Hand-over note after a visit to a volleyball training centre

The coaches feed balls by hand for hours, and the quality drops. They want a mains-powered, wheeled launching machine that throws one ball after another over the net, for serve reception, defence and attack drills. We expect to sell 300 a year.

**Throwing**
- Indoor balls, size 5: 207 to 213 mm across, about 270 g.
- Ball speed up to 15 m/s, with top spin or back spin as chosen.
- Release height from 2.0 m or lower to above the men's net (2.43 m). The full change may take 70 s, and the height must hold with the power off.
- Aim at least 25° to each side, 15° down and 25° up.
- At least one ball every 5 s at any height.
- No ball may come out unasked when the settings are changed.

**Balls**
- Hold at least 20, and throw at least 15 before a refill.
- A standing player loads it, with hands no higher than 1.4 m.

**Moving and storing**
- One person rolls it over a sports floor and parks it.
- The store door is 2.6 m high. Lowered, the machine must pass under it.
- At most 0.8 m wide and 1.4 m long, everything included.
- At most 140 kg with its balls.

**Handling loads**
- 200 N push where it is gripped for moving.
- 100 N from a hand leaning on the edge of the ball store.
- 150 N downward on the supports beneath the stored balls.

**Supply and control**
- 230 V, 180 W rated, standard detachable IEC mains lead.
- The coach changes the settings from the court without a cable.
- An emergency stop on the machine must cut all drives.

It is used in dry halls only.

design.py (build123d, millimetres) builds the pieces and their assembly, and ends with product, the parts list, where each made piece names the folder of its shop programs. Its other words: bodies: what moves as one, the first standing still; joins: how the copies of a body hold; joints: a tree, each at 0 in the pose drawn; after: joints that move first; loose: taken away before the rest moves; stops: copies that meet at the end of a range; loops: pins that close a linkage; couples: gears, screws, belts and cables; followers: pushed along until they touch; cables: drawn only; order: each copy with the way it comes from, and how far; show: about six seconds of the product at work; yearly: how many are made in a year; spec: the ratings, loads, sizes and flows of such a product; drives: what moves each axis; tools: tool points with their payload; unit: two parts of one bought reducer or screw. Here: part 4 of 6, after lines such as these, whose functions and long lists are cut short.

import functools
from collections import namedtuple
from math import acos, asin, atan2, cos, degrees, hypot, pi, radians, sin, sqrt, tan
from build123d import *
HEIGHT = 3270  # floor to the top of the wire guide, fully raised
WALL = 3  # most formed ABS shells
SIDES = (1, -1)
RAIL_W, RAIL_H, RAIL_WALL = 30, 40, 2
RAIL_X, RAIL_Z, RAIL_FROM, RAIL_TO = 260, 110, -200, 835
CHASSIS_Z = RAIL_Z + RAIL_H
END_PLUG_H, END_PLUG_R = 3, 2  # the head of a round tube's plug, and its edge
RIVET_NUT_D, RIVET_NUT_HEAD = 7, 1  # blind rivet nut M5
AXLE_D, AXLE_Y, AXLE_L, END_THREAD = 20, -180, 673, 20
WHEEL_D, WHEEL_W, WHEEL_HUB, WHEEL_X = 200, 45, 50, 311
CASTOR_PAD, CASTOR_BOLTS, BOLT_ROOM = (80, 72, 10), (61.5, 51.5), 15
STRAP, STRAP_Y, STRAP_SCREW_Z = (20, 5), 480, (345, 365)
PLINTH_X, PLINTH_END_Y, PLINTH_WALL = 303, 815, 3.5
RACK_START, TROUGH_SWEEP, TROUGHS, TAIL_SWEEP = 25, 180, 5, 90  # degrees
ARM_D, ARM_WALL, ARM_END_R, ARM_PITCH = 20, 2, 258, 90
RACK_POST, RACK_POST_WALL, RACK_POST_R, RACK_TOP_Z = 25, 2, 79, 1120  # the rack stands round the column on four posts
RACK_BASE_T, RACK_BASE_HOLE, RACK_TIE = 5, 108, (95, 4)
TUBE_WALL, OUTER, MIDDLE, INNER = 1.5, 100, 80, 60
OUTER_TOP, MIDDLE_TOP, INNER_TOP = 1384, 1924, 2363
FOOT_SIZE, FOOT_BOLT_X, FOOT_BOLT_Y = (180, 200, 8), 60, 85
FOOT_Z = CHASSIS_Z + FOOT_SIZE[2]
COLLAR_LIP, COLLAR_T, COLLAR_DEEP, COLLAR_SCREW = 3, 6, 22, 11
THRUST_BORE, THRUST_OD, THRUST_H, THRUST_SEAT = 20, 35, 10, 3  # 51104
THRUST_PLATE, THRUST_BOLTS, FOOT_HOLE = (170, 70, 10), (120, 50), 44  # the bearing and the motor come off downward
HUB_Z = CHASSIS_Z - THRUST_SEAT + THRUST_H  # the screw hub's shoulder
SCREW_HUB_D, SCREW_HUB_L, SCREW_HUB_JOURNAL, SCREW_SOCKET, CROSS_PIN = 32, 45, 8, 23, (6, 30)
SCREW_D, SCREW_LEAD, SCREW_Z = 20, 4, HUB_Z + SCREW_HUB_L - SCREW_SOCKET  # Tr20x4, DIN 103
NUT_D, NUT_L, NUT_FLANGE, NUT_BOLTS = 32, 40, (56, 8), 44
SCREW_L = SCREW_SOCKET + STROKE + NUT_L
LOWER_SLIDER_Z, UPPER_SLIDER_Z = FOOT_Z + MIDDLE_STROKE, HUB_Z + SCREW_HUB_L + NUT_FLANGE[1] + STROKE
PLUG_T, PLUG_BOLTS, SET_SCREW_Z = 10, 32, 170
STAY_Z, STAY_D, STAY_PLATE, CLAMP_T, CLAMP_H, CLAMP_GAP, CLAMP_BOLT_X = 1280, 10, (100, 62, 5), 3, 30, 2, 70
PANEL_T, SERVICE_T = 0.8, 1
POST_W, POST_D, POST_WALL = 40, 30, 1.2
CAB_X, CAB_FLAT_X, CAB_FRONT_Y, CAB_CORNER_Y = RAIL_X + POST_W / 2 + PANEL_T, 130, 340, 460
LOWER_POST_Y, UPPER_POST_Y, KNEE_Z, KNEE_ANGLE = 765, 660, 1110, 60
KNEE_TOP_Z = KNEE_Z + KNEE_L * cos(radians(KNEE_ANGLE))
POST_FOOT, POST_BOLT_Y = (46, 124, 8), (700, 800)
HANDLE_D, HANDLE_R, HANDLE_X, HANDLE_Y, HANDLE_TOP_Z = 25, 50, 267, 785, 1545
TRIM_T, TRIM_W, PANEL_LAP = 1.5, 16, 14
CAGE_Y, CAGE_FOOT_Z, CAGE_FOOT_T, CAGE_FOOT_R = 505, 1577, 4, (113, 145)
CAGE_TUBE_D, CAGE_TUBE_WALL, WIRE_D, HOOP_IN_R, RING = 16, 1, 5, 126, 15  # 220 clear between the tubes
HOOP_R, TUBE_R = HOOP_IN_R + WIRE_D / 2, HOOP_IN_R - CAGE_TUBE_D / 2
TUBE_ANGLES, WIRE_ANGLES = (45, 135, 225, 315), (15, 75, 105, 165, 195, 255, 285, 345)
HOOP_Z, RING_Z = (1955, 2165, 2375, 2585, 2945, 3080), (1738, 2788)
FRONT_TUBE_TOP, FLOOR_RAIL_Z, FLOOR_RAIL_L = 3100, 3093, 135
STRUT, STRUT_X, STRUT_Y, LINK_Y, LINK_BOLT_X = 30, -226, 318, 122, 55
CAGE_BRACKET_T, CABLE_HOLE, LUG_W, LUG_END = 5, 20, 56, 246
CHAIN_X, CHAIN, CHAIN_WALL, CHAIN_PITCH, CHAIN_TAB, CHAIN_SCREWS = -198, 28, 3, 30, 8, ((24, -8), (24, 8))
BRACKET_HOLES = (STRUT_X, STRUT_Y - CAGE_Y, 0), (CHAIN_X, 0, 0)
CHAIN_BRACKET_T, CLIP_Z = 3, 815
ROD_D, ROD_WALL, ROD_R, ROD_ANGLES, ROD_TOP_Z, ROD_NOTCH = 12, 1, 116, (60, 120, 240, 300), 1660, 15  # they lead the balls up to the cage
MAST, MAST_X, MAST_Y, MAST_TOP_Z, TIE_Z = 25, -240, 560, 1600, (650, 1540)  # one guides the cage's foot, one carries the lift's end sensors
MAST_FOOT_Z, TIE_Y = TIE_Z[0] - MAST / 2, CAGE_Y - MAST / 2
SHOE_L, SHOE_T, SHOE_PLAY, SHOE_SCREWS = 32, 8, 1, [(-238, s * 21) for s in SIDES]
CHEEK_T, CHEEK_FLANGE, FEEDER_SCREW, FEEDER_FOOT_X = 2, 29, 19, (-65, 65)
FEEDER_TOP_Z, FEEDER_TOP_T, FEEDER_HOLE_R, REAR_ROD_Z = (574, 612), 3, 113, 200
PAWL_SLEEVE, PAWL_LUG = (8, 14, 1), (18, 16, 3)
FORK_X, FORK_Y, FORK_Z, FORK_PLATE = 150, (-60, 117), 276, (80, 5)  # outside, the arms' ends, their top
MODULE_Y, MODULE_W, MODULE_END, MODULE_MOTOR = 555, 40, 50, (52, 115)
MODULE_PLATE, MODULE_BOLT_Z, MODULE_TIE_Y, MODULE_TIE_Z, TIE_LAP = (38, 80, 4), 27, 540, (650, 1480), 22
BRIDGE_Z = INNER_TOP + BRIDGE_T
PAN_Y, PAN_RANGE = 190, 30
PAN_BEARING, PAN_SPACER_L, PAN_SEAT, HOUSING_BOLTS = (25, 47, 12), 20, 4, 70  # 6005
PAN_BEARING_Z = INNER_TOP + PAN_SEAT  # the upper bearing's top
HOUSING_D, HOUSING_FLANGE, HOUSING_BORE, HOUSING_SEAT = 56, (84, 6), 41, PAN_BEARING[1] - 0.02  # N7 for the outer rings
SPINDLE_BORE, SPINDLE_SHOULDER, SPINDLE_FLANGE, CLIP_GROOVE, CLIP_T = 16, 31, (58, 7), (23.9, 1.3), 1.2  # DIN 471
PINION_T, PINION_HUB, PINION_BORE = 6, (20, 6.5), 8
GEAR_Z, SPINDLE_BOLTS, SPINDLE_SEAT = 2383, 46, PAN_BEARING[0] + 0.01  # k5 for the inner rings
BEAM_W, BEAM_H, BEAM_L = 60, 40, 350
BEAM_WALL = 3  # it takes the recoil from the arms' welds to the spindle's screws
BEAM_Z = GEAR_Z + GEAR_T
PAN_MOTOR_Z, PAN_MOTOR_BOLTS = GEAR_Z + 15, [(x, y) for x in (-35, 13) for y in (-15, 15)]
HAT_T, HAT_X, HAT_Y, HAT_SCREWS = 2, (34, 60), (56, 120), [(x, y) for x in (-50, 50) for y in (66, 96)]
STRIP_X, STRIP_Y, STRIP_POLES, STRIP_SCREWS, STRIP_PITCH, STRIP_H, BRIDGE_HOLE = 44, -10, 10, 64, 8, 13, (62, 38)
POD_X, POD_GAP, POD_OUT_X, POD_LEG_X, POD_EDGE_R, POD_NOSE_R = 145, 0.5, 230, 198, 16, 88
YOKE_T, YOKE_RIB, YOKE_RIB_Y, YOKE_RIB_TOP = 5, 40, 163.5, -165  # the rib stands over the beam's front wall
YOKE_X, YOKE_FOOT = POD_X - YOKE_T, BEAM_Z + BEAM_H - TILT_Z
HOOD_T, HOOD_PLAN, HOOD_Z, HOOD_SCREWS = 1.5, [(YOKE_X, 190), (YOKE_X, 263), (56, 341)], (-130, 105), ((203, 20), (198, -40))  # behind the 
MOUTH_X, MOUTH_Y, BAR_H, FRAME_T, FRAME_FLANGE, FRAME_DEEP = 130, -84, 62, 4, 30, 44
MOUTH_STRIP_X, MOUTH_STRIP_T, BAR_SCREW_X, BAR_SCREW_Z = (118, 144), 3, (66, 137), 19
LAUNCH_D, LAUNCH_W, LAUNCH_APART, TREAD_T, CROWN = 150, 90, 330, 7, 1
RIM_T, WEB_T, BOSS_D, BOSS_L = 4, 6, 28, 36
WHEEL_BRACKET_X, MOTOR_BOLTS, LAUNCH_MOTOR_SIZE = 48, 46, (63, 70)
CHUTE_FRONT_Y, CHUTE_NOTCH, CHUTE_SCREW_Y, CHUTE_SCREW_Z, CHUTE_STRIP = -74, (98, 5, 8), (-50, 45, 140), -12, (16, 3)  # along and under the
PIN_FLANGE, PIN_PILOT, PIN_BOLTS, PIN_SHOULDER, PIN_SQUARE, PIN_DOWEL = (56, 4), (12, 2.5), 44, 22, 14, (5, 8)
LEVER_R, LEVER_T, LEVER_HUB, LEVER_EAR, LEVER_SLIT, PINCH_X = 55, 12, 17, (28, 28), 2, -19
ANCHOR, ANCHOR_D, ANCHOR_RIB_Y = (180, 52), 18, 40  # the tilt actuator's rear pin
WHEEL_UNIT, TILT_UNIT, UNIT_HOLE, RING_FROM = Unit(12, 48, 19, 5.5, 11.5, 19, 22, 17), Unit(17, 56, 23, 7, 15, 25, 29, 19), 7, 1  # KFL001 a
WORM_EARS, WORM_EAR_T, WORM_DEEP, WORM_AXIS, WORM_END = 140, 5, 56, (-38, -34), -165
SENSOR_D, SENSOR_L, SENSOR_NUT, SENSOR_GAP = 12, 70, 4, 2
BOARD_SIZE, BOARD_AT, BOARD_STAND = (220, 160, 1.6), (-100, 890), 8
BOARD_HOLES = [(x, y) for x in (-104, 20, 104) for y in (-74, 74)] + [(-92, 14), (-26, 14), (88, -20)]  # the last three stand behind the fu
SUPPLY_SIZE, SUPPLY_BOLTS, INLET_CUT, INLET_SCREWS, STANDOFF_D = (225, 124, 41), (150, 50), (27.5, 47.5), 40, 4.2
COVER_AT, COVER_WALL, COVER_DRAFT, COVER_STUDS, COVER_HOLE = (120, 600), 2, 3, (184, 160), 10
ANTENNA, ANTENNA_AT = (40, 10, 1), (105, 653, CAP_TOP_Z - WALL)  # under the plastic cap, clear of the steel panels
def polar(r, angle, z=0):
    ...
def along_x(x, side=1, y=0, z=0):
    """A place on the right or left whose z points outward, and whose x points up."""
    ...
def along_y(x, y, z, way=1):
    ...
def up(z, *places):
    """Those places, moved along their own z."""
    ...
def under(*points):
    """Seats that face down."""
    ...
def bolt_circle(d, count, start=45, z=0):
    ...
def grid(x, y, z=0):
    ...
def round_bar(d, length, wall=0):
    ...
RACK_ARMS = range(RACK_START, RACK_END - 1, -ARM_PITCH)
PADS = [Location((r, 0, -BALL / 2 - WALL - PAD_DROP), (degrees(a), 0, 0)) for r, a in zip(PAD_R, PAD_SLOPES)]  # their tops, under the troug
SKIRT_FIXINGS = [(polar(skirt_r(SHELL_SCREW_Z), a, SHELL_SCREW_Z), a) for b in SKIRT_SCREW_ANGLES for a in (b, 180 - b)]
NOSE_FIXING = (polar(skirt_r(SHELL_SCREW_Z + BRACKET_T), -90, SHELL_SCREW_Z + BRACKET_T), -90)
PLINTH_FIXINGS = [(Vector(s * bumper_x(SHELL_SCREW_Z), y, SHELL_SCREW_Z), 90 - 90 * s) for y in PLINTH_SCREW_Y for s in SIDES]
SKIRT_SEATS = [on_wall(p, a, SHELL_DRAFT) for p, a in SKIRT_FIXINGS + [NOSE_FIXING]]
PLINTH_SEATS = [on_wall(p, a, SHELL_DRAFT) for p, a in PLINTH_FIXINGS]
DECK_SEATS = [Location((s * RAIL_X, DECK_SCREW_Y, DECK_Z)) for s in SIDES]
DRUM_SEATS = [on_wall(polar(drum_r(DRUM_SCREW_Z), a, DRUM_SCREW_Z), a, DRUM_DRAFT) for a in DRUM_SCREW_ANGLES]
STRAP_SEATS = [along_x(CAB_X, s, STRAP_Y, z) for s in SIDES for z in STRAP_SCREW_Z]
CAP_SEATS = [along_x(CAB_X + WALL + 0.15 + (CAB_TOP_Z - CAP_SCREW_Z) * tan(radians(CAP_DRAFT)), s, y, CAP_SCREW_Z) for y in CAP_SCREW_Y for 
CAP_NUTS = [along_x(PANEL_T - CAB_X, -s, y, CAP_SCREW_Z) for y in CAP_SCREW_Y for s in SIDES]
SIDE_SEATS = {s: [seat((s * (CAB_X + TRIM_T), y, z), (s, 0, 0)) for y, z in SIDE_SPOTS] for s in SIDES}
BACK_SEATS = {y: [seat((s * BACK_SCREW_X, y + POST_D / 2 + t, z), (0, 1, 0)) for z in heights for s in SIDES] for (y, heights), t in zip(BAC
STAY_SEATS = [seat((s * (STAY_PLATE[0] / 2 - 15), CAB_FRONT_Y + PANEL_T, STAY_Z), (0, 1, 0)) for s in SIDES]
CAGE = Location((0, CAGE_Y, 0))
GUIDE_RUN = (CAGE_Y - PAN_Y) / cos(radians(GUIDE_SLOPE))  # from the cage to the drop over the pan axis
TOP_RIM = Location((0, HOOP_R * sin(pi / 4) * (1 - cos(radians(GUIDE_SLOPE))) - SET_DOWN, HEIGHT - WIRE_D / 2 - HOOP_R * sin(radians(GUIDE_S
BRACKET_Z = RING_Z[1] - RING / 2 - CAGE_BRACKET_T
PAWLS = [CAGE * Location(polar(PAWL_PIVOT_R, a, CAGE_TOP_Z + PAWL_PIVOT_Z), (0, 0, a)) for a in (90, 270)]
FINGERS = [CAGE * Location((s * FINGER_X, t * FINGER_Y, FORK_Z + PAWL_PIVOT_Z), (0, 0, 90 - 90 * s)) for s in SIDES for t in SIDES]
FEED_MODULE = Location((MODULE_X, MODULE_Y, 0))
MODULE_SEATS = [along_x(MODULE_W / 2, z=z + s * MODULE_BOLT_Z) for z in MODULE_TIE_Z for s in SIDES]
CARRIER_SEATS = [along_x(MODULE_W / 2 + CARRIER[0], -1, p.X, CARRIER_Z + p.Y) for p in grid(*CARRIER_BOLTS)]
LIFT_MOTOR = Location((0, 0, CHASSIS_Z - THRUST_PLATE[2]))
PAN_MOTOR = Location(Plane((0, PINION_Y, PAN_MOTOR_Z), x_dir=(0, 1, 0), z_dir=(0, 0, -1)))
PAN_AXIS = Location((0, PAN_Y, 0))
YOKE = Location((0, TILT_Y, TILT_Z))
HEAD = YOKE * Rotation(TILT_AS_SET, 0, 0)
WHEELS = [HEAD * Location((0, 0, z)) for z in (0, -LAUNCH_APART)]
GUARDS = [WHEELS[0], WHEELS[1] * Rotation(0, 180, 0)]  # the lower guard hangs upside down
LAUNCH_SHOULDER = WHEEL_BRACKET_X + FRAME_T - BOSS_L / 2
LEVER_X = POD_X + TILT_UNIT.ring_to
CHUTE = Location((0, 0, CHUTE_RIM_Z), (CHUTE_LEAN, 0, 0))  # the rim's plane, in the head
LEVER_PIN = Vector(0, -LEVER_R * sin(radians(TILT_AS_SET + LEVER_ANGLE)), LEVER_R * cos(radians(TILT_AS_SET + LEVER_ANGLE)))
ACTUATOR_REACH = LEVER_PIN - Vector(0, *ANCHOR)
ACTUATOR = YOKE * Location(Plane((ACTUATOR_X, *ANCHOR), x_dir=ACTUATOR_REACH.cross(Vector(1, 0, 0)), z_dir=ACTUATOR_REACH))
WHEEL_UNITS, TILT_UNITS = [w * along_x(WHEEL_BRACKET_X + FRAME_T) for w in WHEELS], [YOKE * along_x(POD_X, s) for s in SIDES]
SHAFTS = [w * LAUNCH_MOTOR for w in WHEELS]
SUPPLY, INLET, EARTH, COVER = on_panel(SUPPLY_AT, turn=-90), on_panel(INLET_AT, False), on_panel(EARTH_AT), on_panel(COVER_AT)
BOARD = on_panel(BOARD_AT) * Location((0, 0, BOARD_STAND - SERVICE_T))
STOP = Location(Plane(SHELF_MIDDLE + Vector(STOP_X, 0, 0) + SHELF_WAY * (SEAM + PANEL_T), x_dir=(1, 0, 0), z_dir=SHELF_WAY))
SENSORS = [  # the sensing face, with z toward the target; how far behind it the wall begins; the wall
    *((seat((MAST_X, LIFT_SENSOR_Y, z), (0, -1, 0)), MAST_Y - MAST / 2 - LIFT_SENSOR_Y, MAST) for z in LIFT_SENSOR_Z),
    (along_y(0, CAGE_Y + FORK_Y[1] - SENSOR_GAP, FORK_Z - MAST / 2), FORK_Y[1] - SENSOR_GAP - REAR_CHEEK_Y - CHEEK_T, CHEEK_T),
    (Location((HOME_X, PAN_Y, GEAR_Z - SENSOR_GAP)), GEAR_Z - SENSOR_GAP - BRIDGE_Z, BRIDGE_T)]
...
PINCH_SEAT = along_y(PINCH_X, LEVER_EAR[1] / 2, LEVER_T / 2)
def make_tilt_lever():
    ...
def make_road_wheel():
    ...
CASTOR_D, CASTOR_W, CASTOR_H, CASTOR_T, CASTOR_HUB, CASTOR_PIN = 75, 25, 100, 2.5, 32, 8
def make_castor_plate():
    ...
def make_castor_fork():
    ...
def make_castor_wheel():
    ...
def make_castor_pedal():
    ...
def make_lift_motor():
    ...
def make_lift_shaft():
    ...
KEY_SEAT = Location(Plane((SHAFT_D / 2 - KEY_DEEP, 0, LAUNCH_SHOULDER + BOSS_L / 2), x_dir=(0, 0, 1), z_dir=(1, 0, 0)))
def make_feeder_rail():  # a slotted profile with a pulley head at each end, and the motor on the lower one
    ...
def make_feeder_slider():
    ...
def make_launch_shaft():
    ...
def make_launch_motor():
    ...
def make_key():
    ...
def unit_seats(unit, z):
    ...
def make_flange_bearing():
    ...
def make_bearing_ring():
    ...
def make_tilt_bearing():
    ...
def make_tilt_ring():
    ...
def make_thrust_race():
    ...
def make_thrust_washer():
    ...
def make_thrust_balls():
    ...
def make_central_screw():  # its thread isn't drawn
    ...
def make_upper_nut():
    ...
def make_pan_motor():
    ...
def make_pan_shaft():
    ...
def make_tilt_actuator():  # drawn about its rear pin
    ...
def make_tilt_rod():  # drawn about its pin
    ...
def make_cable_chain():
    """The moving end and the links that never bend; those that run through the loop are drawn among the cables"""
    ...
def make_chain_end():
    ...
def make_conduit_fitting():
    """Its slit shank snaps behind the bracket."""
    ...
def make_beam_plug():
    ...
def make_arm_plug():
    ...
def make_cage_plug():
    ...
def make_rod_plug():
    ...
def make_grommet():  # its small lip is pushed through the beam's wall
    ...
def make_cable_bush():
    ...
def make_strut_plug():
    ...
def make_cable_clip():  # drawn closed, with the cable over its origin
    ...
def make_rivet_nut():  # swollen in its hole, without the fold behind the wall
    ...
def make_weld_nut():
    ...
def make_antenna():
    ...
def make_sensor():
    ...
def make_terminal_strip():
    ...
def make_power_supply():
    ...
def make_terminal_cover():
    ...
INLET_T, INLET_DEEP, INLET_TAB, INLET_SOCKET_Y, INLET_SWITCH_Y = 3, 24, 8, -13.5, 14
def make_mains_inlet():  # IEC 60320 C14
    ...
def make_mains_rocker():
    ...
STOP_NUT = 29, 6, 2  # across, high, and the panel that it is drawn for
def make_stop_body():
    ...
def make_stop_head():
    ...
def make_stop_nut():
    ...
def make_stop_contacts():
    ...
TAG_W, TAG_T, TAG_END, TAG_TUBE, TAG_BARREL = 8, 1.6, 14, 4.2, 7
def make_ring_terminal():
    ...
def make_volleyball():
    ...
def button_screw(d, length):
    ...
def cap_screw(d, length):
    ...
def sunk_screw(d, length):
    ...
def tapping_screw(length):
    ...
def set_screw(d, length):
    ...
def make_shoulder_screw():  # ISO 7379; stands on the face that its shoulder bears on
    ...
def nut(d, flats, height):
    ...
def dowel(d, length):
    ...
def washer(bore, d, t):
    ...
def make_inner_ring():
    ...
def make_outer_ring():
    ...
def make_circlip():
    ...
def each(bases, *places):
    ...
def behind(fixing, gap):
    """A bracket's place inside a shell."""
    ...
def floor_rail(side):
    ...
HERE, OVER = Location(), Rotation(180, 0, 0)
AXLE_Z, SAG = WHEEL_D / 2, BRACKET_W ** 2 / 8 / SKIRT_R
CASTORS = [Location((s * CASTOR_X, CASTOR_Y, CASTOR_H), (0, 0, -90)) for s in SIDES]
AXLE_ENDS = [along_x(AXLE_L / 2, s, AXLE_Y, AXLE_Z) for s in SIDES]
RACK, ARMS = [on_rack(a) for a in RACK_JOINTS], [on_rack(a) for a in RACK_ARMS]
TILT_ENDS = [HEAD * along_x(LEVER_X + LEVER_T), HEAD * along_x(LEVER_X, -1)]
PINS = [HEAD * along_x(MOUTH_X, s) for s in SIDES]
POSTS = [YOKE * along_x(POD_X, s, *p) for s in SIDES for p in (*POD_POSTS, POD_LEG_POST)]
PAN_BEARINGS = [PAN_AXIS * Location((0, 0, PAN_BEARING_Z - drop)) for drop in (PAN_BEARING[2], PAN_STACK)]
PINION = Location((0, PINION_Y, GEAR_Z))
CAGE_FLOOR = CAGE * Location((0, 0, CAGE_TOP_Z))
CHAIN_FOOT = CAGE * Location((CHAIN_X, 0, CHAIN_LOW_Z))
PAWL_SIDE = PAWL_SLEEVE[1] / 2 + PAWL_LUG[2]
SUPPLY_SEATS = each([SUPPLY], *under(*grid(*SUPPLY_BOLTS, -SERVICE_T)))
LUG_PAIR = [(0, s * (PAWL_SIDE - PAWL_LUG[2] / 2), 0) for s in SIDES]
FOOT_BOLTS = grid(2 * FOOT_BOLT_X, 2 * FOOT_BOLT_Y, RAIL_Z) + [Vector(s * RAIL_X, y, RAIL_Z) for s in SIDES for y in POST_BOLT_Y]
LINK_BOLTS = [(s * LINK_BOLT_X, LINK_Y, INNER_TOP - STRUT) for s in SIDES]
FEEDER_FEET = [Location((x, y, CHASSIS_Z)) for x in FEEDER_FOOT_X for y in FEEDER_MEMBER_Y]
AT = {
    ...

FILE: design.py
    "Shell bracket": [behind(f, SAG) for f in SKIRT_FIXINGS] + [behind(f, PLINTH_WALL - WALL + 0.01) for f in PLINTH_FIXINGS],
    "Nose bracket": [behind(NOSE_FIXING, SAG)],
    "Deck bracket": [Location(p.position - Vector(0, 0, PLINTH_WALL), (0, 0, a)) for p, a in zip(DECK_SEATS, (0, 180))],
    "Panel strap": [Location((s * (RAIL_X + RAIL_W / 2), STRAP_Y, 0), (0, 0, 90 - 90 * s)) for s in SIDES],
    "Wheel spacer": [along_x(RAIL_X + RAIL_W / 2, s, AXLE_Y, AXLE_Z) for s in SIDES],
    "Road wheel": [along_x(WHEEL_X, s, AXLE_Y, AXLE_Z) for s in SIDES],
    "Axle washer": AXLE_ENDS,
    "Axle screw": up(2, *AXLE_ENDS),
    "Castor plate": CASTORS,
    "Castor fork": CASTORS,
    "Castor wheel": CASTORS,
    "Castor pedal": CASTORS,
    "Castor screw": each(CASTORS, *under(*grid(*CASTOR_BOLTS, -CASTOR_T))),
    "Base shell": [HERE],
    "Plinth": [HERE],
    "Shell screw": SKIRT_SEATS + PLINTH_SEATS + DECK_SEATS,
    "Drum": [HERE],
    "Drum screw": DRUM_SEATS,
    "Trough": RACK[1:-1],
    "Tail trough": RACK[-1:],
    "Trough screw": each(RACK[1:-1], *trough_seats(TROUGH_SWEEP)) + each(RACK[-1:], *trough_seats(TAIL_SWEEP)),

    "Column foot": [Location((0, 0, CHASSIS_Z))],
    "Thrust plate": [Location((0, 0, CHASSIS_Z))],
    "Thrust screw": under(*grid(*THRUST_BOLTS, LIFT_MOTOR.position.Z)),
    "Outer tube": [Location((0, 0, FOOT_Z))],
    "Rack base": [Location((0, 0, FOOT_Z))],
    "Rack post": [Rotation(0, 0, a) * Location((RACK_POST_R, ARM_ROOT.position.Y, FOOT_Z + RACK_BASE_T)) for a in RACK_ARMS[:4]],
    "Rack tie": [Location((0, 0, RACK_TOP_Z))],
    "Rack arm": each(ARMS, ARM_ROOT * along_x(0)),
    "Arm plug": each(ARMS, ARM_ROOT * along_x(ARM_END_R - ARM_ROOT.position.X)),

    "Rack pad": each(ARMS, *PADS),
    "Foot bolt": under(*FOOT_BOLTS[4:]),
    "Column bolt": under(*FOOT_BOLTS[:4]),
    "Rack nut": [Location(p) for p in grid(2 * FOOT_BOLT_X, 2 * FOOT_BOLT_Y, FOOT_Z + RACK_BASE_T)],
    "Lift motor": [LIFT_MOTOR],
    "Lift shaft": [LIFT_MOTOR],
    "Lift motor screw": each([LIFT_MOTOR], *under(*[(s * WORM_EARS / 2, 0, -WORM_EAR_T) for s in SIDES])),
    "Lift set screw": [along_x(15, z=SET_SCREW_Z)],
    "Thrust race": [Location((0, 0, HUB_Z - THRUST_H))],
    "Thrust balls": [Location((0, 0, HUB_Z - THRUST_H / 2))],
    "Thrust washer": under((0, 0, HUB_Z)),
    "Central screw": [Location((0, 0, SCREW_Z))],
    "Screw hub": [Location((0, 0, HUB_Z))],
    "Cross pin": up(-CROSS_PIN[1] / 2, Location((0, 0, SCREW_Z)) * PIN_HOLE),
    "Stop washer": [Location((0, 0, SCREW_Z + SCREW_L))],
    "Stop screw": [Location((0, 0, SCREW_Z + SCREW_L + 2))],
    "Upper nut": [Location((0, 0, UPPER_SLIDER_Z))],
    "Lower slider": [Location((0, 0, LOWER_SLIDER_Z))],
    "Upper slider": [Location((0, 0, UPPER_SLIDER_Z))],
    "Upper nut screw": under(*bolt_circle(NUT_BOLTS, 4, z=UPPER_SLIDER_Z - NUT_FLANGE[1])),
    "Middle tube": [Location((0, 0, MIDDLE_Z))],
    "Stop peg": each(PEGS, OVER),
    "Inner tube": [Location((0, 0, INNER_Z))],
    "Top plug": [Location((0, 0, INNER_TOP - PLUG_T))],
    "Outer collar": [Location((0, 0, OUTER_TOP))],
    "Middle collar": [Location((0, 0, MIDDLE_TOP))],
    "Tube screw": round_tube(INNER, INNER_Z + COLLAR_SCREW) + round_tube(MIDDLE, MIDDLE_Z + COLLAR_SCREW) + round_tube(MIDDLE, MIDDLE_TOP - COLLAR_SCREW) + round_tube(OUTER, OUTER_TOP - COLLAR_SCREW),
    "Clamp half": [Location((0, 0, STAY_Z), (0, 0, a)) for a in (0, 180)],
    "Clamp screw": [along_y(s * CLAMP_BOLT_X, -CLAMP_GAP / 2 - CLAMP_T, STAY_Z, -1) for s in SIDES],
    "Clamp nut": [along_y(s * CLAMP_BOLT_X, CLAMP_GAP / 2 + CLAMP_T, STAY_Z) for s in SIDES],
    "Stay rod": [along_y(0, OUTER / 2 + CLAMP_T, STAY_Z)],
    "Stay plate": [along_y(0, CAB_FRONT_Y - STAY_PLATE[2], STAY_Z)],
    "Stay screw": STAY_SEATS,

    "Post foot": [Location((s * RAIL_X, sum(POST_BOLT_Y) / 2, CHASSIS_Z)) for s in SIDES],
    "Right lower post": [Location((RAIL_X, LOWER_POST_Y, FOOT_Z))],
    "Left lower post": [Location((-RAIL_X, LOWER_POST_Y, FOOT_Z))],
    "Post knee": [Location((s * RAIL_X, LOWER_POST_Y, KNEE_Z), (KNEE_ANGLE, 0, 0)) for s in SIDES],
    "Right upper post": [Location((RAIL_X, UPPER_POST_Y, KNEE_TOP_Z))],
    "Left upper post": [Location((-RAIL_X, UPPER_POST_Y, KNEE_TOP_Z))],
    "Handle": [Location((s * HANDLE_X, 0, 0)) for s in SIDES],
    "Lower tie": [along_y(MAST_X - MAST, TIE_Y, TIE_Z[0])],
    "Upper tie": [along_y(MAST_X - MAST, TIE_Y, TIE_Z[1])],
    "Lower module tie": [along_y(RAIL_X - (POST_W + MAST) / 2, MODULE_TIE_Y, MODULE_TIE_Z[0])],
    "Upper module tie": [along_y(RAIL_X - (POST_W + MAST) / 2, MODULE_TIE_Y, MODULE_TIE_Z[1])],
    "Module plate": each([FEED_MODULE], *[(MODULE_W / 2, 0, z) for z in MODULE_TIE_Z]),
    "Guide mast": [Location((MAST_X, CAGE_Y, MAST_FOOT_Z))],
    "Sensor mast": [Location((MAST_X, MAST_Y, MAST_FOOT_Z))],
    "Chain bracket": [HERE],
    "Chain end": [CHAIN_END],
    "Chain end screw": up(CHAIN_BRACKET_T, *each([CHAIN_END], *CHAIN_END_SEATS)),
    "Cable clip": [CLIP],
    "Clip washer": each([CLIP], (CLIP_SCREW, 0, CLIP_LEGS)),
    "Clip screw": each([CLIP], (CLIP_SCREW, 0, CLIP_LEGS + 0.8)),
    "Front panel": [HERE],
    "Strap screw": STRAP_SEATS,
    "Edge trim": [Location((x, 0, 0)) for x in (CAB_X, -CAB_X - TRIM_T)],
    "Trim screw": SIDE_SEATS[1] + SIDE_SEATS[-1],
    "Back panel": [HERE],
    "Back screw": BACK_SEATS[UPPER_POST_Y] + BACK_SEATS[LOWER_POST_Y],
    "Cap": [HERE],
    "Cap screw": CAP_SEATS,
    "Weld nut": CAP_NUTS,
    "Antenna": [Location(ANTENNA_AT)],
    "Service panel": [HERE],
    "Standoff": each([BOARD], *[(x, y, -BOARD_STAND) for x, y in BOARD_HOLES]),
    "Main board": [BOARD],
    "Board screw": each([BOARD], *[(x, y, BOARD_SIZE[2]) for x, y in BOARD_HOLES]),
    "Power supply": [SUPPLY],
    "Terminal cover": [SUPPLY],
    "Supply washer": SUPPLY_SEATS,
    "Supply screw": up(0.8, *SUPPLY_SEATS),
    "Mains inlet": [INLET],
    "Mains rocker": [INLET * Location((0, INLET_SWITCH_Y, INLET_T - 1), (0, -9, 0))],
    "Inlet screw": each([INLET], *[(s * INLET_SCREWS / 2, 0, INLET_T + 0.16) for s in SIDES]),
    "Inlet nut": each([INLET], *under(*[(s * INLET_SCREWS / 2, 0, -SERVICE_T) for s in SIDES])),
    "Earth stud": up(-SERVICE_T, EARTH),
    "Ring terminal": [EARTH * Location((0, 0, z), (0, 0, a)) for z, a in ((0, -90), (TAG_T, 90), (2 * TAG_T, 0))] + [BOND],
    "Earth nut": up(3 * TAG_T, EARTH),
    "Mains cover": [COVER],
    "Cover stud": each([COVER], *grid(*COVER_STUDS, -SERVICE_T)),
    "Cover nut": each([COVER], *grid(*COVER_STUDS, COVER_WALL)),
    "Earth screw": up(TAG_T, BOND),
    "Stop body": [STOP],
    "Stop head": [STOP],
    "Stop nut": up(STOP_NUT[2] - PANEL_T, STOP),
    "Stop contacts": [STOP],

    "Front cheek": [CAGE],
    "Rear cheek": [CAGE],
    "Feeder top": [CAGE * Location((0, 0, z)) for z in FEEDER_TOP_Z],
    "Guide rod": each([CAGE], *[polar(ROD_R, a, FEEDER_TOP_Z[0]) for a in ROD_ANGLES[2:]]),
    "Rear rod": each([CAGE], *[polar(ROD_R, a, REAR_ROD_Z) for a in ROD_ANGLES[:2]]),
    "Rod plug": each([CAGE], *[polar(ROD_R, a, ROD_TOP_Z - END_PLUG_H) for a in ROD_ANGLES]),
    "Outer track": [TRACK],
    "Inner track": [TRACK],
    "Track guard": up(TRACK_DROP, TRACK),
    "Top guard": [CAGE],
    "Pawl lug": each(FINGERS, *LUG_PAIR),
    "Pawl": PAWLS,
    "Feeder finger": FINGERS,
    "Pawl sleeve": each(PAWLS + FINGERS, along_y(0, -PAWL_SLEEVE[1] / 2, 0)),
    "Pawl screw": each(PAWLS + FINGERS, along_y(0, PAWL_SIDE, 0)),
    "Pawl nut": each(PAWLS + FINGERS, along_y(0, -PAWL_SIDE, 0, -1)),
    "Feeder screw": up(RIVET_NUT_HEAD + CHEEK_T, *FEEDER_FEET),
    "Feeder rail": [FEED_MODULE],
    "Feeder slider": [FEED_MODULE],
    "Module screw": up(MODULE_PLATE[2], *each([FEED_MODULE], *MODULE_SEATS)),
    "Fork arm": [along_y(s * (FORK_X - MAST / 2), CAGE_Y + FORK_Y[0], FORK_Z - MAST / 2) for s in SIDES],
    "Fork bar": [along_x(-FORK_X, 1, CAGE_Y + FORK_Y[1] + MAST / 2, FORK_Z - MAST / 2)],
    "Fork plate": [FEED_MODULE],
    "Fork screw": up(FORK_PLATE[1], *each([FEED_MODULE], *CARRIER_SEATS)),
    "Key": each(SHAFTS, KEY_SEAT),
    "Shaft sleeve": up(LAUNCH_SHOULDER + BOSS_L, *SHAFTS),
    "Flange bearing": WHEEL_UNITS,
    "Bearing ring": WHEEL_UNITS,
    "Bearing bolt": each(WHEEL_UNITS, *unit_seats(WHEEL_UNIT, WHEEL_UNIT.flange)),
    "Bearing nut": each(WHEEL_UNITS, *under(*unit_seats(WHEEL_UNIT, -FRAME_T))),
    "Tilt bearing": TILT_UNITS,
    "Tilt ring": TILT_UNITS,
    "Bearing screw": each(TILT_UNITS, *unit_seats(TILT_UNIT, TILT_UNIT.flange)),
    "End washer": up(WHEEL_UNIT.ring_to, *WHEEL_UNITS),
    "End screw": up(WHEEL_UNIT.ring_to + 1, *WHEEL_UNITS),
    "Tilt washer": TILT_ENDS,
    "Tilt screw": up(2, *TILT_ENDS),
    "Sensor": [place for place, _, _ in SENSORS],
    "Sensor nut": [p for place, front, wall in SENSORS for p in (*up(-front, place), *up(front + wall, place * OVER))],

    "Cage foot": up(CAGE_FOOT_Z, CAGE),
    "Cage lug": each(PAWLS, *LUG_PAIR),
    "Guide shoe": [CAGE_FLOOR],
    "Shoe screw": each([CAGE_FLOOR], *[(x, y, SHOE_T) for x, y in SHOE_SCREWS]),
    "Rear tube": each([CAGE_FLOOR], *[polar(TUBE_R, a) for a in TUBE_ANGLES[:2]]),
    "Front tube": each([CAGE_FLOOR], *[polar(TUBE_R, a) for a in TUBE_ANGLES[2:]]),
    "Cage plug": each([CAGE], *[polar(TUBE_R, a, top - END_PLUG_H) for a, top in zip(TUBE_ANGLES, (HEIGHT, HEIGHT, FRONT_TUBE_TOP, FRONT_TUBE_TOP))]),
    "Cage wire": each([CAGE_FLOOR], *[polar(HOOP_R - WIRE_D, a) for a in WIRE_ANGLES]),
    "Hoop": each([CAGE], *[(0, 0, z) for z in HOOP_Z]),
    "Cage ring": each([CAGE], *[(0, 0, z) for z in RING_Z]),
    "Guide half": each([LOWER_LOOP, CAGE * TOP_RIM], HERE, Location((0, -GUIDE_RUN, 0), (0, 0, 180))),
    "Picket": pickets(),
    "Floor rail": [floor_rail(s) for s in SIDES],
    "Deflector": [along_x(CAGE_TUBE_D / 2 - TUBE_X, 1, CAGE_Y + TUBE_X, DEFLECTOR_Z)],
    "Ramp wire": [RAMP],
    "Cage bracket": up(BRACKET_Z, CAGE),
    "Conduit fitting": each(up(BRACKET_Z + CAGE_BRACKET_T, CAGE), *BRACKET_HOLES),
    "Cable bush": [Location((s * BRIDGE_HOLE[0], BRIDGE_HOLE[1], BRIDGE_Z)) for s in SIDES],
    "Strut": [Location((STRUT_X, STRUT_Y, INNER_TOP - STRUT))],
    "Strut plug": under((STRUT_X, STRUT_Y, INNER_TOP - STRUT)),
    "Side link": [along_y(STRUT_X, LINK_Y, LINK_Z) * Rotation(0, 0, -90)],
    "Cross link": [along_x(-LINK_END_X, -1, LINK_Y, LINK_Z)],
    "Link sleeve": [Location(p) for p in LINK_BOLTS],
    "Link bolt": under(*LINK_BOLTS),
    "Cable chain": [CHAIN_FOOT],
    "Chain screw": each([CHAIN_FOOT], *[(x, y, CHAIN_L + CAGE_BRACKET_T) for x, y in CHAIN_SCREWS]),

    "Bridge": [Location((0, 0, INNER_TOP))],
    "Bridge screw": [Location(p) for p in grid(PLUG_BOLTS, PLUG_BOLTS, BRIDGE_Z)],
    "Pan housing": up(INNER_TOP, PAN_AXIS),
    "Housing screw": each([PAN_AXIS], *under(*bolt_circle(HOUSING_BOLTS, 4, z=INNER_TOP - HOUSING_FLANGE[1]))),
    "Outer ring": PAN_BEARINGS,
    "Inner ring": PAN_BEARINGS,
    "Bearing spacer": up(PAN_BEARING[2], PAN_BEARINGS[1]),
    "Circlip": up(-CLIP_T, PAN_BEARINGS[1]),
    "Pan spindle": up(PAN_BEARING_Z, PAN_AXIS),
    "Pan gear": up(GEAR_Z, PAN_AXIS),
    "Spindle screw": each([PAN_AXIS], *bolt_circle(SPINDLE_BOLTS, 4, z=BEAM_Z + BEAM_WALL)),
    "Motor hat": [Location((0, 0, BRIDGE_Z))],
    "Hat screw": [Location((x, y, BRIDGE_Z + HAT_T)) for x, y in HAT_SCREWS],
    "Pan motor": [PAN_MOTOR],
    "Pan shaft": [PAN_MOTOR],
    "Pan motor screw": each([PAN_MOTOR], *[(x, y, HAT_T) for x, y in PAN_MOTOR_BOLTS]),
    "Pan pinion": [PINION],
    "Pinion screw": [PINION * along_y(0, PINION_BORE / 2 - 1 + 6, PINION_SCREW_Z)],
    "Terminal strip": STRIPS,
    "Strip screw": each(STRIPS, *[(s * STRIP_SCREWS / 2, 0, 6.4) for s in SIDES]),
    "Pan box": [Location((0, 0, INNER_TOP))],
    "Box screw": each([Location((0, 0, INNER_TOP))], *BOX_SEATS),
    "Beam": [along_x(-BEAM_L / 2, 1, PAN_Y, BEAM_Z + BEAM_H / 2)],
    "Beam plug": [along_x(BEAM_L / 2, s, PAN_Y, BEAM_Z + BEAM_H / 2) for s in SIDES],
    "Grommet": up(BEAM_Z + BEAM_H, PAN_AXIS),
    "Yoke arm": each([YOKE], (YOKE_X, 0, 0), (-POD_X, 0, 0)),
    "Yoke rib": each([YOKE], *[Location((s * YOKE_X, YOKE_RIB_Y, YOKE_FOOT), (0, 0, 90 + 90 * s)) for s in SIDES]),
    "Anchor post": [YOKE * along_x(POD_X, 1, *ANCHOR)],
    "Anchor rib": each([YOKE], (POD_X, ANCHOR[0] - ANCHOR_D / 2, ANCHOR[1])),
    "Hood": [YOKE],
    "Hood screw": [YOKE * along_x(HOOD_T - YOKE_X, s, *p) for s in SIDES for p in HOOD_SCREWS],
    "Right pod": [YOKE],
    "Left pod": [YOKE],
    "Pod post": POSTS[:2] + POSTS[3:5],
    "Pod leg post": POSTS[2::3],
    "Pod screw": up(YOKE_T, *each(POSTS, OVER)),

    "Right cheek": [HEAD],
    "Left cheek": [HEAD],
    "Mouth strip": [HEAD * along_y(s * sum(MOUTH_STRIP_X) / 2, MOUTH_Y + FRAME_T + MOUTH_STRIP_T / 2, -LAUNCH_APART / 2) * Rotation(0, 0, 90 - 90 * s) for s in SIDES],
    "Mouth bar": GUARDS,
    "Upper guard": GUARDS[:1],
    "Upper guard side": each(GUARDS[:1], *GUARD_SIDES),
    "Lower guard": GUARDS[1:],
    "Lower guard side": each(GUARDS[1:], *GUARD_SIDES),
    "Guard screw": each(GUARDS, *GUARD_SEATS),
    "Bar screw": each(WHEELS, *BAR_SEATS),
    "Motor bracket": WHEELS,
    "Bearing bracket": WHEELS,
    "Launch motor": SHAFTS,
    "Launch shaft": SHAFTS,
    "Launch motor screw": each(SHAFTS, *bolt_circle(MOTOR_BOLTS, 4, z=FRAME_T)),
    "Wheel hub": each(WHEELS, along_x(0)),
    "Wheel tread": each(WHEELS, along_x(0)),
    "Chute": [HEAD * CHUTE],
    "Chute strip": each([HEAD * CHUTE], (CHUTE_STRIP_X - CHUTE_STRIP[1], 0, 0), (-CHUTE_STRIP_X, 0, 0)),
    "Chute screw": each([HEAD * CHUTE], *CHUTE_SEATS[1], *CHUTE_SEATS[-1]),
    "Drive pin": PINS[:1],
    "Idle pin": PINS[1:],
    "Pin screw": each(PINS, *bolt_circle(PIN_BOLTS, 4, z=PIN_FLANGE[1])),
    "Pin dowel": up(-FRAME_T, *each(PINS[:1], *DOWEL_SPOTS)),
    "Tilt lever": [HEAD * along_x(LEVER_X)],
    "Pinch screw": [HEAD * along_x(LEVER_X) * PINCH_SEAT],
    "Tilt actuator": [ACTUATOR],
    "Tilt rod": up(ACTUATOR_REACH.length, ACTUATOR),
    "Shoulder screw": [YOKE * along_x(LEVER_X + LEVER_T, 1, y, z) for y, z in (ANCHOR, (LEVER_PIN.Y, LEVER_PIN.Z))],
    "Volleyball": waiting_balls() + stacked_balls(),
}


def lay(piece, name):
    return [(place, piece) for place in AT[name]]


if __name__ == "__main__":
    assembly = Compound(children=[
        *[place * piece for place, piece in lay(make_rail(), "Rail")],  # Rail
        *[place * piece for place, piece in lay(make_column_member(), "Column member")],  # Column member
        *[place * piece for place, piece in lay(make_feeder_member(), "Feeder member")],  # Feeder member
        *[place * piece for place, piece in lay(make_crush_sleeve(), "Crush sleeve")],  # Crush sleeve
        *[place * piece for place, piece in lay(make_rivet_nut(), "Rivet nut")],  # Rivet nut
        *[place * piece for place, piece in lay(make_axle(), "Axle")],  # Axle
        *[place * piece for place, piece in lay(make_castor_pad(), "Castor pad")],  # Castor pad
        *[place * piece for place, piece in lay(make_shell_bracket(), "Shell bracket")],  # Shell bracket
        *[place * piece for place, piece in lay(make_nose_bracket(), "Nose bracket")],  # Nose bracket
        *[place * piece for place, piece in lay(make_deck_bracket(), "Deck bracket")],  # Deck bracket
        *[place * piece for place, piece in lay(make_panel_strap(), "Panel strap")],  # Panel strap
        *[place * piece for place, piece in lay(make_wheel_spacer(), "Wheel spacer")],  # Wheel spacer
        *[place * piece for place, piece in lay(make_road_wheel(), "Road wheel")],  # Road wheel
        *[place * piece for place, piece in lay(washer(8.4, 24, 2), "Axle washer")],  # Axle washer
        *[place * piece for place, piece in lay(button_screw(8, 16), "Axle screw")],  # Axle screw
        *[place * piece for place, piece in lay(make_castor_plate(), "Castor plate")],  # Castor plate
        *[place * piece for place, piece in lay(make_castor_fork(), "Castor fork")],  # Castor fork
        *[place * piece for place, piece in lay(make_castor_wheel(), "Castor wheel")],  # Castor wheel
        *[place * piece for place, piece in lay(make_castor_pedal(), "Castor pedal")],  # Castor pedal
        *[place * piece for place, piece in lay(button_screw(8, 12), "Castor screw")],  # Castor screw
        *[place * piece for place, piece in lay(make_base_shell(), "Base shell")],  # Base shell
        *[place * piece for place, piece in lay(make_plinth(), "Plinth")],  # Plinth
        *[place * piece for place, piece in lay(button_screw(4, 8), "Shell screw")],  # Shell screw
        *[place * piece for place, piece in lay(make_drum(), "Drum")],  # Drum
        *[place * piece for place, piece in lay(tapping_screw(9.5), "Drum screw")],  # Drum screw
        *[place * piece for place, piece in lay(make_trough(), "Trough")],  # Trough
        *[place * piece for place, piece in lay(make_tail_trough(), "Tail trough")],  # Tail trough
        *[place * piece for place, piece in lay(button_screw(5, 8), "Trough screw")],  # Trough screw
        *[place * piece for place, piece in lay(make_column_foot(), "Column foot")],  # Column foot
        *[place * piece for place, piece in lay(make_thrust_plate(), "Thrust plate")],  # Thrust plate
        *[place * piece for place, piece in lay(button_screw(6, 16), "Thrust screw")],  # Thrust screw
        *[place * piece for place, piece in lay(make_outer_tube(), "Outer tube")],  # Outer tube
        *[place * piece for place, piece in lay(make_rack_base(), "Rack base")],  # Rack base
        *[place * piece for place, piece in lay(make_rack_post(), "Rack post")],  # Rack post
        *[place * piece for place, piece in lay(make_rack_tie(), "Rack tie")],  # Rack tie
        *[place * piece for place, piece in lay(make_rack_arm(), "Rack arm")],  # Rack arm
        *[place * piece for place, piece in lay(make_arm_plug(), "Arm plug")],  # Arm plug
        *[place * piece for place, piece in lay(make_rack_pad(), "Rack pad")],  # Rack pad
        *[place * piece for place, piece in lay(cap_screw(8, 50), "Foot bolt")],  # Foot bolt
        *[place * piece for place, piece in lay(cap_screw(8, 65), "Column bolt")],  # Column bolt
        *[place * piece for place, piece in lay(nut(8, 13, 9.2), "Rack nut")],  # Rack nut
        *[place * piece for place, piece in lay(make_lift_motor(), "Lift motor")],  # Lift motor
        *[place * piece for place, piece in lay(make_lift_shaft(), "Lift shaft")],  # Lift shaft
        *[place * piece for place, piece in lay(cap_screw(5, 12), "Lift motor screw")],  # Lift motor screw
        *[place * piece for place, piece in lay(set_screw(6, 10), "Lift set screw")],  # Lift set screw
        *[place * piece for place, piece in lay(make_thrust_race(), "Thrust race")],  # Thrust race
        *[place * piece for place, piece in lay(make_thrust_balls(), "Thrust balls")],  # Thrust balls
        *[place * piece for place, piece in lay(make_thrust_washer(), "Thrust washer")],  # Thrust washer
        *[place * piece for place, piece in lay(make_central_screw(), "Central screw")],  # Central screw
        *[place * piece for place, piece in lay(make_screw_hub(), "Screw hub")],  # Screw hub
        *[place * piece for place, piece in lay(dowel(*CROSS_PIN), "Cross pin")],  # Cross pin
        *[place * piece for place, piece in lay(washer(8.4, 24, 2), "Stop washer")],  # Stop washer
        *[place * piece for place, piece in lay(button_screw(8, 16), "Stop screw")],  # Stop screw
        *[place * piece for place, piece in lay(make_upper_nut(), "Upper nut")],  # Upper nut
        *[place * piece for place, piece in lay(make_lower_slider(), "Lower slider")],  # Lower slider
        *[place * piece for place, piece in lay(make_upper_slider(), "Upper slider")],  # Upper slider
        *[place * piece for place, piece in lay(cap_screw(6, 20), "Upper nut screw")],  # Upper nut screw
        *[place * piece for place, piece in lay(make_middle_tube(), "Middle tube")],  # Middle tube
        *[place * piece for place, piece in lay(make_stop_peg(), "Stop peg")],  # Stop peg
        *[place * piece for place, piece in lay(make_inner_tube(), "Inner tube")],  # Inner tube
        *[place * piece for place, piece in lay(make_top_plug(), "Top plug")],  # Top plug
        *[place * piece for place, piece in lay(make_outer_collar(), "Outer collar")],  # Outer collar
        *[place * piece for place, piece in lay(make_middle_collar(), "Middle collar")],  # Middle collar
        *[place * piece for place, piece in lay(button_screw(3, 8), "Tube screw")],  # Tube screw
        *[place * piece for place, piece in lay(make_clamp_half(), "Clamp half")],  # Clamp half
        *[place * piece for place, piece in lay(cap_screw(6, 16), "Clamp screw")],  # Clamp screw
        *[place * piece for place, piece in lay(nut(6, 10, 7), "Clamp nut")],  # Clamp nut
        *[place * piece for place, piece in lay(make_stay_rod(), "Stay rod")],  # Stay rod
        *[place * piece for place, piece in lay(make_stay_plate(), "Stay plate")],  # Stay plate
        *[place * piece for place, piece in lay(button_screw(5, 6), "Stay screw")],  # Stay screw
        *[place * piece for place, piece in lay(make_post_foot(), "Post foot")],  # Post foot
        *[place * piece for place, piece in lay(make_right_lower_post(), "Right lower post")],  # Right lower post
        *[place * piece for place, piece in lay(make_left_lower_post(), "Left lower post")],  # Left lower post
        *[place * piece for place, piece in lay(make_post_knee(), "Post knee")],  # Post knee
        *[place * piece for place, piece in lay(make_right_upper_post(), "Right upper post")],  # Right upper post
        *[place * piece for place, piece in lay(make_left_upper_post(), "Left upper post")],  # Left upper post
        *[place * piece for place, piece in lay(make_handle(), "Handle")],  # Handle
        *[place * piece for place, piece in lay(make_lower_tie(), "Lower tie")],  # Lower tie
        *[place * piece for place, piece in lay(make_upper_tie(), "Upper tie")],  # Upper tie
        *[place * piece for place, piece in lay(make_lower_module_tie(), "Lower module tie")],  # Lower module tie
        *[place * piece for place, piece in lay(make_upper_module_tie(), "Upper module tie")],  # Upper module tie
        *[place * piece for place, piece in lay(make_module_plate(), "Module plate")],  # Module plate
        *[place * piece for place, piece in lay(make_guide_mast(), "Guide mast")],  # Guide mast
        *[place * piece for place, piece in lay(make_sensor_mast(), "Sensor mast")],  # Sensor mast
        *[place * piece for place, piece in lay(make_chain_bracket(), "Chain bracket")],  # Chain bracket
        *[place * piece for place, piece in lay(make_chain_end(), "Chain end")],  # Chain end

        *[place * piece for place, piece in lay(button_screw(4, 10), "Chain end screw")],  # Chain end screw
        *[place * piece for place, piece in lay(make_cable_clip(), "Cable clip")],  # Cable clip
        *[place * piece for place, piece in lay(washer(4.3, 9, 0.8), "Clip washer")],  # Clip washer
        *[place * piece for place, piece in lay(button_screw(4, 8), "Clip screw")],  # Clip screw
        *[place * piece for place, piece in lay(make_front_panel(), "Front panel")],  # Front panel
        *[place * piece for place, piece in lay(button_screw(4, 6), "Strap screw")],  # Strap screw
        *[place * piece for place, piece in lay(make_edge_trim(), "Edge trim")],  # Edge trim
        *[place * piece for place, piece in lay(tapping_screw(9.5), "Trim screw")],  # Trim screw
        *[place * piece for place, piece in lay(make_back_panel(), "Back panel")],  # Back panel
        *[place * piece for place, piece in lay(tapping_screw(9.5), "Back screw")],  # Back screw
        *[place * piece for place, piece in lay(make_cap(), "Cap")],  # Cap
        *[place * piece for place, piece in lay(button_screw(4, 8), "Cap screw")],  # Cap screw
        *[place * piece for place, piece in lay(make_weld_nut(), "Weld nut")],  # Weld nut
        *[place * piece for place, piece in lay(make_antenna(), "Antenna")],  # Antenna
        *[place * piece for place, piece in lay(make_service_panel(), "Service panel")],  # Service panel
        *[place * piece for place, piece in lay(round_bar(STANDOFF_D, BOARD_STAND, 0.6), "Standoff")],  # Standoff
        *[place * piece for place, piece in lay(make_main_board(), "Main board")],  # Main board
        *[place * piece for place, piece in lay(button_screw(3, 6), "Board screw")],  # Board screw
        *[place * piece for place, piece in lay(make_power_supply(), "Power supply")],  # Power supply
        *[place * piece for place, piece in lay(make_terminal_cover(), "Terminal cover")],  # Terminal cover
        *[place * piece for place, piece in lay(washer(4.3, 9, 0.8), "Supply washer")],  # Supply washer
        *[place * piece for place, piece in lay(button_screw(4, 5), "Supply screw")],  # Supply screw
        *[place * piece for place, piece in lay(make_mains_inlet(), "Mains inlet")],  # Mains inlet
        *[place * piece for place, piece in lay(make_mains_rocker(), "Mains rocker")],  # Mains rocker
        *[place * piece for place, piece in lay(sunk_screw(3, 8), "Inlet screw")],  # Inlet screw
        *[place * piece for place, piece in lay(nut(3, 5.5, 2.4), "Inlet nut")],  # Inlet nut
        *[place * piece for place, piece in lay(round_bar(4, 12), "Earth stud")],  # Earth stud
        *[place * piece for place, piece in lay(make_ring_terminal(), "Ring terminal")],  # Ring terminal
        *[place * piece for place, piece in lay(nut(4, 7, 5), "Earth nut")],  # Earth nut
        *[place * piece for place, piece in lay(make_mains_cover(), "Mains cover")],  # Mains cover
        *[place * piece for place, piece in lay(round_bar(4, 12), "Cover stud")],  # Cover stud
        *[place * piece for place, piece in lay(nut(4, 7, 5), "Cover nut")],  # Cover nut
        *[place * piece for place, piece in lay(button_screw(4, 8), "Earth screw")],  # Earth screw
        *[place * piece for place, piece in lay(make_stop_body(), "Stop body")],  # Stop body
        *[place * piece for place, piece in lay(make_stop_head(), "Stop head")],  # Stop head
        *[place * piece for place, piece in lay(make_stop_nut(), "Stop nut")],  # Stop nut
        *[place * piece for place, piece in lay(make_stop_contacts(), "Stop contacts")],  # Stop contacts
        *[place * piece for place, piece in lay(make_front_cheek(), "Front cheek")],  # Front cheek
        *[place * piece for place, piece in lay(make_rear_cheek(), "Rear cheek")],  # Rear cheek
        *[place * piece for place, piece in lay(make_feeder_top(), "Feeder top")],  # Feeder top
        *[place * piece for place, piece in lay(make_guide_rod(), "Guide rod")],  # Guide rod
        *[place * piece for place, piece in lay(make_rear_rod(), "Rear rod")],  # Rear rod
        *[place * piece for place, piece in lay(make_rod_plug(), "Rod plug")],  # Rod plug
        *[place * piece for place, piece in lay(make_outer_track(), "Outer track")],  # Outer track
        *[place * piece for place, piece in lay(make_inner_track(), "Inner track")],  # Inner track
        *[place * piece for place, piece in lay(make_track_guard(), "Track guard")],  # Track guard
        *[place * piece for place, piece in lay(make_top_guard(), "Top guard")],  # Top guard
        *[place * piece for place, piece in lay(make_pawl_lug(), "Pawl lug")],  # Pawl lug
        *[place * piece for place, piece in lay(make_pawl(), "Pawl")],  # Pawl
        *[place * piece for place, piece in lay(make_feeder_finger(), "Feeder finger")],  # Feeder finger
        *[place * piece for place, piece in lay(make_pawl_sleeve(), "Pawl sleeve")],  # Pawl sleeve
        *[place * piece for place, piece in lay(cap_screw(5, 30), "Pawl screw")],  # Pawl screw
        *[place * piece for place, piece in lay(nut(5, 8, 6.2), "Pawl nut")],  # Pawl nut
        *[place * piece for place, piece in lay(button_screw(5, 16), "Feeder screw")],  # Feeder screw
        *[place * piece for place, piece in lay(make_feeder_rail(), "Feeder rail")],  # Feeder rail
        *[place * piece for place, piece in lay(make_feeder_slider(), "Feeder slider")],  # Feeder slider
        *[place * piece for place, piece in lay(button_screw(6, 12), "Module screw")],  # Module screw
        *[place * piece for place, piece in lay(make_fork_arm(), "Fork arm")],  # Fork arm
        *[place * piece for place, piece in lay(make_fork_bar(), "Fork bar")],  # Fork bar
        *[place * piece for place, piece in lay(make_fork_plate(), "Fork plate")],  # Fork plate
        *[place * piece for place, piece in lay(cap_screw(5, 12), "Fork screw")],  # Fork screw
        *[place * piece for place, piece in lay(make_key(), "Key")],  # Key
        *[place * piece for place, piece in lay(make_shaft_sleeve(), "Shaft sleeve")],  # Shaft sleeve
        *[place * piece for place, piece in lay(make_flange_bearing(), "Flange bearing")],  # Flange bearing
        *[place * piece for place, piece in lay(make_bearing_ring(), "Bearing ring")],  # Bearing ring
        *[place * piece for place, piece in lay(button_screw(5, 16), "Bearing bolt")],  # Bearing bolt
        *[place * piece for place, piece in lay(nut(5, 8, 6.2), "Bearing nut")],  # Bearing nut
        *[place * piece for place, piece in lay(make_tilt_bearing(), "Tilt bearing")],  # Tilt bearing
        *[place * piece for place, piece in lay(make_tilt_ring(), "Tilt ring")],  # Tilt ring
        *[place * piece for place, piece in lay(button_screw(6, 12), "Bearing screw")],  # Bearing screw
        *[place * piece for place, piece in lay(washer(5.3, 15, 1), "End washer")],  # End washer
        *[place * piece for place, piece in lay(button_screw(5, 12), "End screw")],  # End screw
        *[place * piece for place, piece in lay(washer(8.4, 24, 2), "Tilt washer")],  # Tilt washer
        *[place * piece for place, piece in lay(button_screw(8, 16), "Tilt screw")],  # Tilt screw
        *[place * piece for place, piece in lay(make_sensor(), "Sensor")],  # Sensor
        *[place * piece for place, piece in lay(nut(SENSOR_D, 17, SENSOR_NUT), "Sensor nut")],  # Sensor nut
        *[place * piece for place, piece in lay(make_cage_foot(), "Cage foot")],  # Cage foot
        *[place * piece for place, piece in lay(make_cage_lug(), "Cage lug")],  # Cage lug
        *[place * piece for place, piece in lay(make_guide_shoe(), "Guide shoe")],  # Guide shoe
        *[place * piece for place, piece in lay(button_screw(4, 12), "Shoe screw")],  # Shoe screw
        *[place * piece for place, piece in lay(make_rear_tube(), "Rear tube")],  # Rear tube
        *[place * piece for place, piece in lay(make_front_tube(), "Front tube")],  # Front tube
        *[place * piece for place, piece in lay(make_cage_plug(), "Cage plug")],  # Cage plug
        *[place * piece for place, piece in lay(make_cage_wire(), "Cage wire")],  # Cage wire
        *[place * piece for place, piece in lay(make_hoop(), "Hoop")],  # Hoop
        *[place * piece for place, piece in lay(make_cage_ring(), "Cage ring")],  # Cage ring
        *[place * piece for place, piece in lay(make_guide_half(), "Guide half")],  # Guide half
        *[place * piece for place, piece in lay(make_picket(), "Picket")],  # Picket
        *[place * piece for place, piece in lay(make_floor_rail(), "Floor rail")],  # Floor rail
        *[place * piece for place, piece in lay(make_deflector(), "Deflector")],  # Deflector
        *[place * piece for place, piece in lay(make_ramp_wire(), "Ramp wire")],  # Ramp wire
        *[place * piece for place, piece in lay(make_cage_bracket(), "Cage bracket")],  # Cage bracket
        *[place * piece for place, piece in lay(make_conduit_fitting(), "Conduit fitting")],  # Conduit fitting
        *[place * piece for place, piece in lay(make_cable_bush(), "Cable bush")],  # Cable bush
        *[place * piece for place, piece in lay(make_strut(), "Strut")],  # Strut
        *[place * piece for place, piece in lay(make_strut_plug(), "Strut plug")],  # Strut plug
        *[place * piece for place, piece in lay(make_side_link(), "Side link")],  # Side link
        *[place * piece for place, piece in lay(make_cross_link(), "Cross link")],  # Cross link
        *[place * piece for place, piece in lay(make_link_sleeve(), "Link sleeve")],  # Link sleeve
        *[place * piece for place, piece in lay(cap_screw(8, 40), "Link bolt")],  # Link bolt
        *[place * piece for place, piece in lay(make_cable_chain(), "Cable chain")],  # Cable chain
        *[place * piece for place, piece in lay(button_screw(4, 12), "Chain screw")],  # Chain screw
        *[place * piece for place, piece in lay(make_bridge(), "Bridge")],  # Bridge
        *[place * piece for place, piece in lay(cap_screw(8, 20), "Bridge screw")],  # Bridge screw
        *[place * piece for place, piece in lay(make_pan_housing(), "Pan housing")],  # Pan housing
        *[place * piece for place, piece in lay(cap_screw(6, 16), "Housing screw")],  # Housing screw
        *[place * piece for place, piece in lay(make_outer_ring(), "Outer ring")],  # Outer ring
        *[place * piece for place, piece in lay(make_inner_ring(), "Inner ring")],  # Inner ring
        *[place * piece for place, piece in lay(make_bearing_spacer(), "Bearing spacer")],  # Bearing spacer
        *[place * piece for place, piece in lay(make_circlip(), "Circlip")],  # Circlip
        *[place * piece for place, piece in lay(make_pan_spindle(), "Pan spindle")],  # Pan spindle
        *[place * piece for place, piece in lay(make_pan_gear(), "Pan gear")],  # Pan gear
        *[place * piece for place, piece in lay(cap_screw(6, 20), "Spindle screw")],  # Spindle screw
        *[place * piece for place, piece in lay(make_motor_hat(), "Motor hat")],  # Motor hat
        *[place * piece for place, piece in lay(cap_screw(4, 10), "Hat screw")],  # Hat screw
        *[place * piece for place, piece in lay(make_pan_motor(), "Pan motor")],  # Pan motor
        *[place * piece for place, piece in lay(make_pan_shaft(), "Pan shaft")],  # Pan shaft
        *[place * piece for place, piece in lay(button_screw(4, 8), "Pan motor screw")],  # Pan motor screw
        *[place * piece for place, piece in lay(make_pan_pinion(), "Pan pinion")],  # Pan pinion
        *[place * piece for place, piece in lay(set_screw(4, 6), "Pinion screw")],  # Pinion screw
        *[place * piece for place, piece in lay(make_terminal_strip(), "Terminal strip")],  # Terminal strip
        *[place * piece for place, piece in lay(cap_screw(2.5, 12), "Strip screw")],  # Strip screw
        *[place * piece for place, piece in lay(make_pan_box(), "Pan box")],  # Pan box
        *[place * piece for place, piece in lay(button_screw(4, 8), "Box screw")],  # Box screw
        *[place * piece for place, piece in lay(make_beam(), "Beam")],  # Beam
        *[place * piece for place, piece in lay(make_beam_plug(), "Beam plug")],  # Beam plug
        *[place * piece for place, piece in lay(make_grommet(), "Grommet")],  # Grommet
        *[place * piece for place, piece in lay(make_yoke_arm(), "Yoke arm")],  # Yoke arm
        *[place * piece for place, piece in lay(make_yoke_rib(), "Yoke rib")],  # Yoke rib
        *[place * piece for place, piece in lay(make_anchor_post(), "Anchor post")],  # Anchor post
        *[place * piece for place, piece in lay(make_anchor_rib(), "Anchor rib")],  # Anchor rib
        *[place * piece for place, piece in lay(make_hood(), "Hood")],  # Hood
        *[place * piece for place, piece in lay(button_screw(4, 6), "Hood screw")],  # Hood screw
        *[place * piece for place, piece in lay(make_right_pod(), "Right pod")],  # Right pod
        *[place * piece for place, piece in lay(make_left_pod(), "Left pod")],  # Left pod
        *[place * piece for place, piece in lay(make_pod_post(), "Pod post")],  # Pod post
        *[place * piece for place, piece in lay(make_pod_leg_post(), "Pod leg post")],  # Pod leg post
        *[place * piece for place, piece in lay(tapping_screw(16), "Pod screw")],  # Pod screw
        *[place * piece for place, piece in lay(make_right_cheek(), "Right cheek")],  # Right cheek
        *[place * piece for place, piece in lay(make_left_cheek(), "Left cheek")],  # Left cheek
        *[place * piece for place, piece in lay(make_mouth_strip(), "Mouth strip")],  # Mouth strip
        *[place * piece for place, piece in lay(make_mouth_bar(), "Mouth bar")],  # Mouth bar
        *[place * piece for place, piece in lay(make_upper_guard(), "Upper guard")],  # Upper guard
        *[place * piece for place, piece in lay(make_upper_guard_side(), "Upper guard side")],  # Upper guard side
        *[place * piece for place, piece in lay(make_lower_guard(), "Lower guard")],  # Lower guard
        *[place * piece for place, piece in lay(make_lower_guard_side(), "Lower guard side")],  # Lower guard side
        *[place * piece for place, piece in lay(button_screw(4, 6), "Guard screw")],  # Guard screw
        *[place * piece for place, piece in lay(button_screw(4, 8), "Bar screw")],  # Bar screw
        *[place * piece for place, piece in lay(make_motor_bracket(), "Motor bracket")],  # Motor bracket
        *[place * piece for place, piece in lay(make_bearing_bracket(), "Bearing bracket")],  # Bearing bracket
        *[place * piece for place, piece in lay(make_launch_motor(), "Launch motor")],  # Launch motor
        *[place * piece for place, piece in lay(make_launch_shaft(), "Launch shaft")],  # Launch shaft
        *[place * piece for place, piece in lay(button_screw(5, 10), "Launch motor screw")],  # Launch motor screw
        *[place * piece for place, piece in lay(make_wheel_hub(), "Wheel hub")],  # Wheel hub
        *[place * piece for place, piece in lay(make_wheel_tread(), "Wheel tread")],  # Wheel tread
        *[place * piece for place, piece in lay(make_chute(), "Chute")],  # Chute
        *[place * piece for place, piece in lay(make_chute_strip(), "Chute strip")],  # Chute strip
        *[place * piece for place, piece in lay(button_screw(5, 12), "Chute screw")],  # Chute screw
        *[place * piece for place, piece in lay(make_drive_pin(), "Drive pin")],  # Drive pin
        *[place * piece for place, piece in lay(make_idle_pin(), "Idle pin")],  # Idle pin
        *[place * piece for place, piece in lay(button_screw(5, 8), "Pin screw")],  # Pin screw
        *[place * piece for place, piece in lay(dowel(*PIN_DOWEL), "Pin dowel")],  # Pin dowel
        *[place * piece for place, piece in lay(make_tilt_lever(), "Tilt lever")],  # Tilt lever
        *[place * piece for place, piece in lay(cap_screw(6, 25), "Pinch screw")],  # Pinch screw
        *[place * piece for place, piece in lay(make_tilt_actuator(), "Tilt actuator")],  # Tilt actuator
        *[place * piece for place, piece in lay(make_tilt_rod(), "Tilt rod")],  # Tilt rod
        *[place * piece for place, piece in lay(make_shoulder_screw(), "Shoulder screw")],  # Shoulder screw
        *[place * piece for place, piece in lay(make_volleyball(), "Volleyball")],  # Volleyball
    ])


# ---------------------------------------------------------------- the product

def copies(*names):
    """Every copy of those pieces; a name with a number is that one copy."""
    return [c for n in names for c in ([n] if n not in AT else [f"{n}-{k + 1}" for k in range(len(AT[n]))])]


def some(name, first, count):
    return [f"{name}-{first + k}" for k in range(count)]


def xyz(v):
    return [round(c, 3) + 0 for c in (v.position if isinstance(v, Location) else Vector(v))]


def axis_of(copy):
    name, number = copy.rsplit("-", 1)
    return xyz(Plane(AT[name][int(number) - 1]).z_dir)


def made(material, finish, *names, **more):
    return {n: {"folder": n.lower().replace(" ", "_"), "material": material, "finish": finish, **more} for n in names}


def standard(size, *names, finish="stainless steel"):
    return {n: {"bought": size, "finish": finish} for n in names}


def bought(what, material, finish, grams, **more):
    return {"bought": what, "material": material, "finish": finish, "grams": grams, **more}
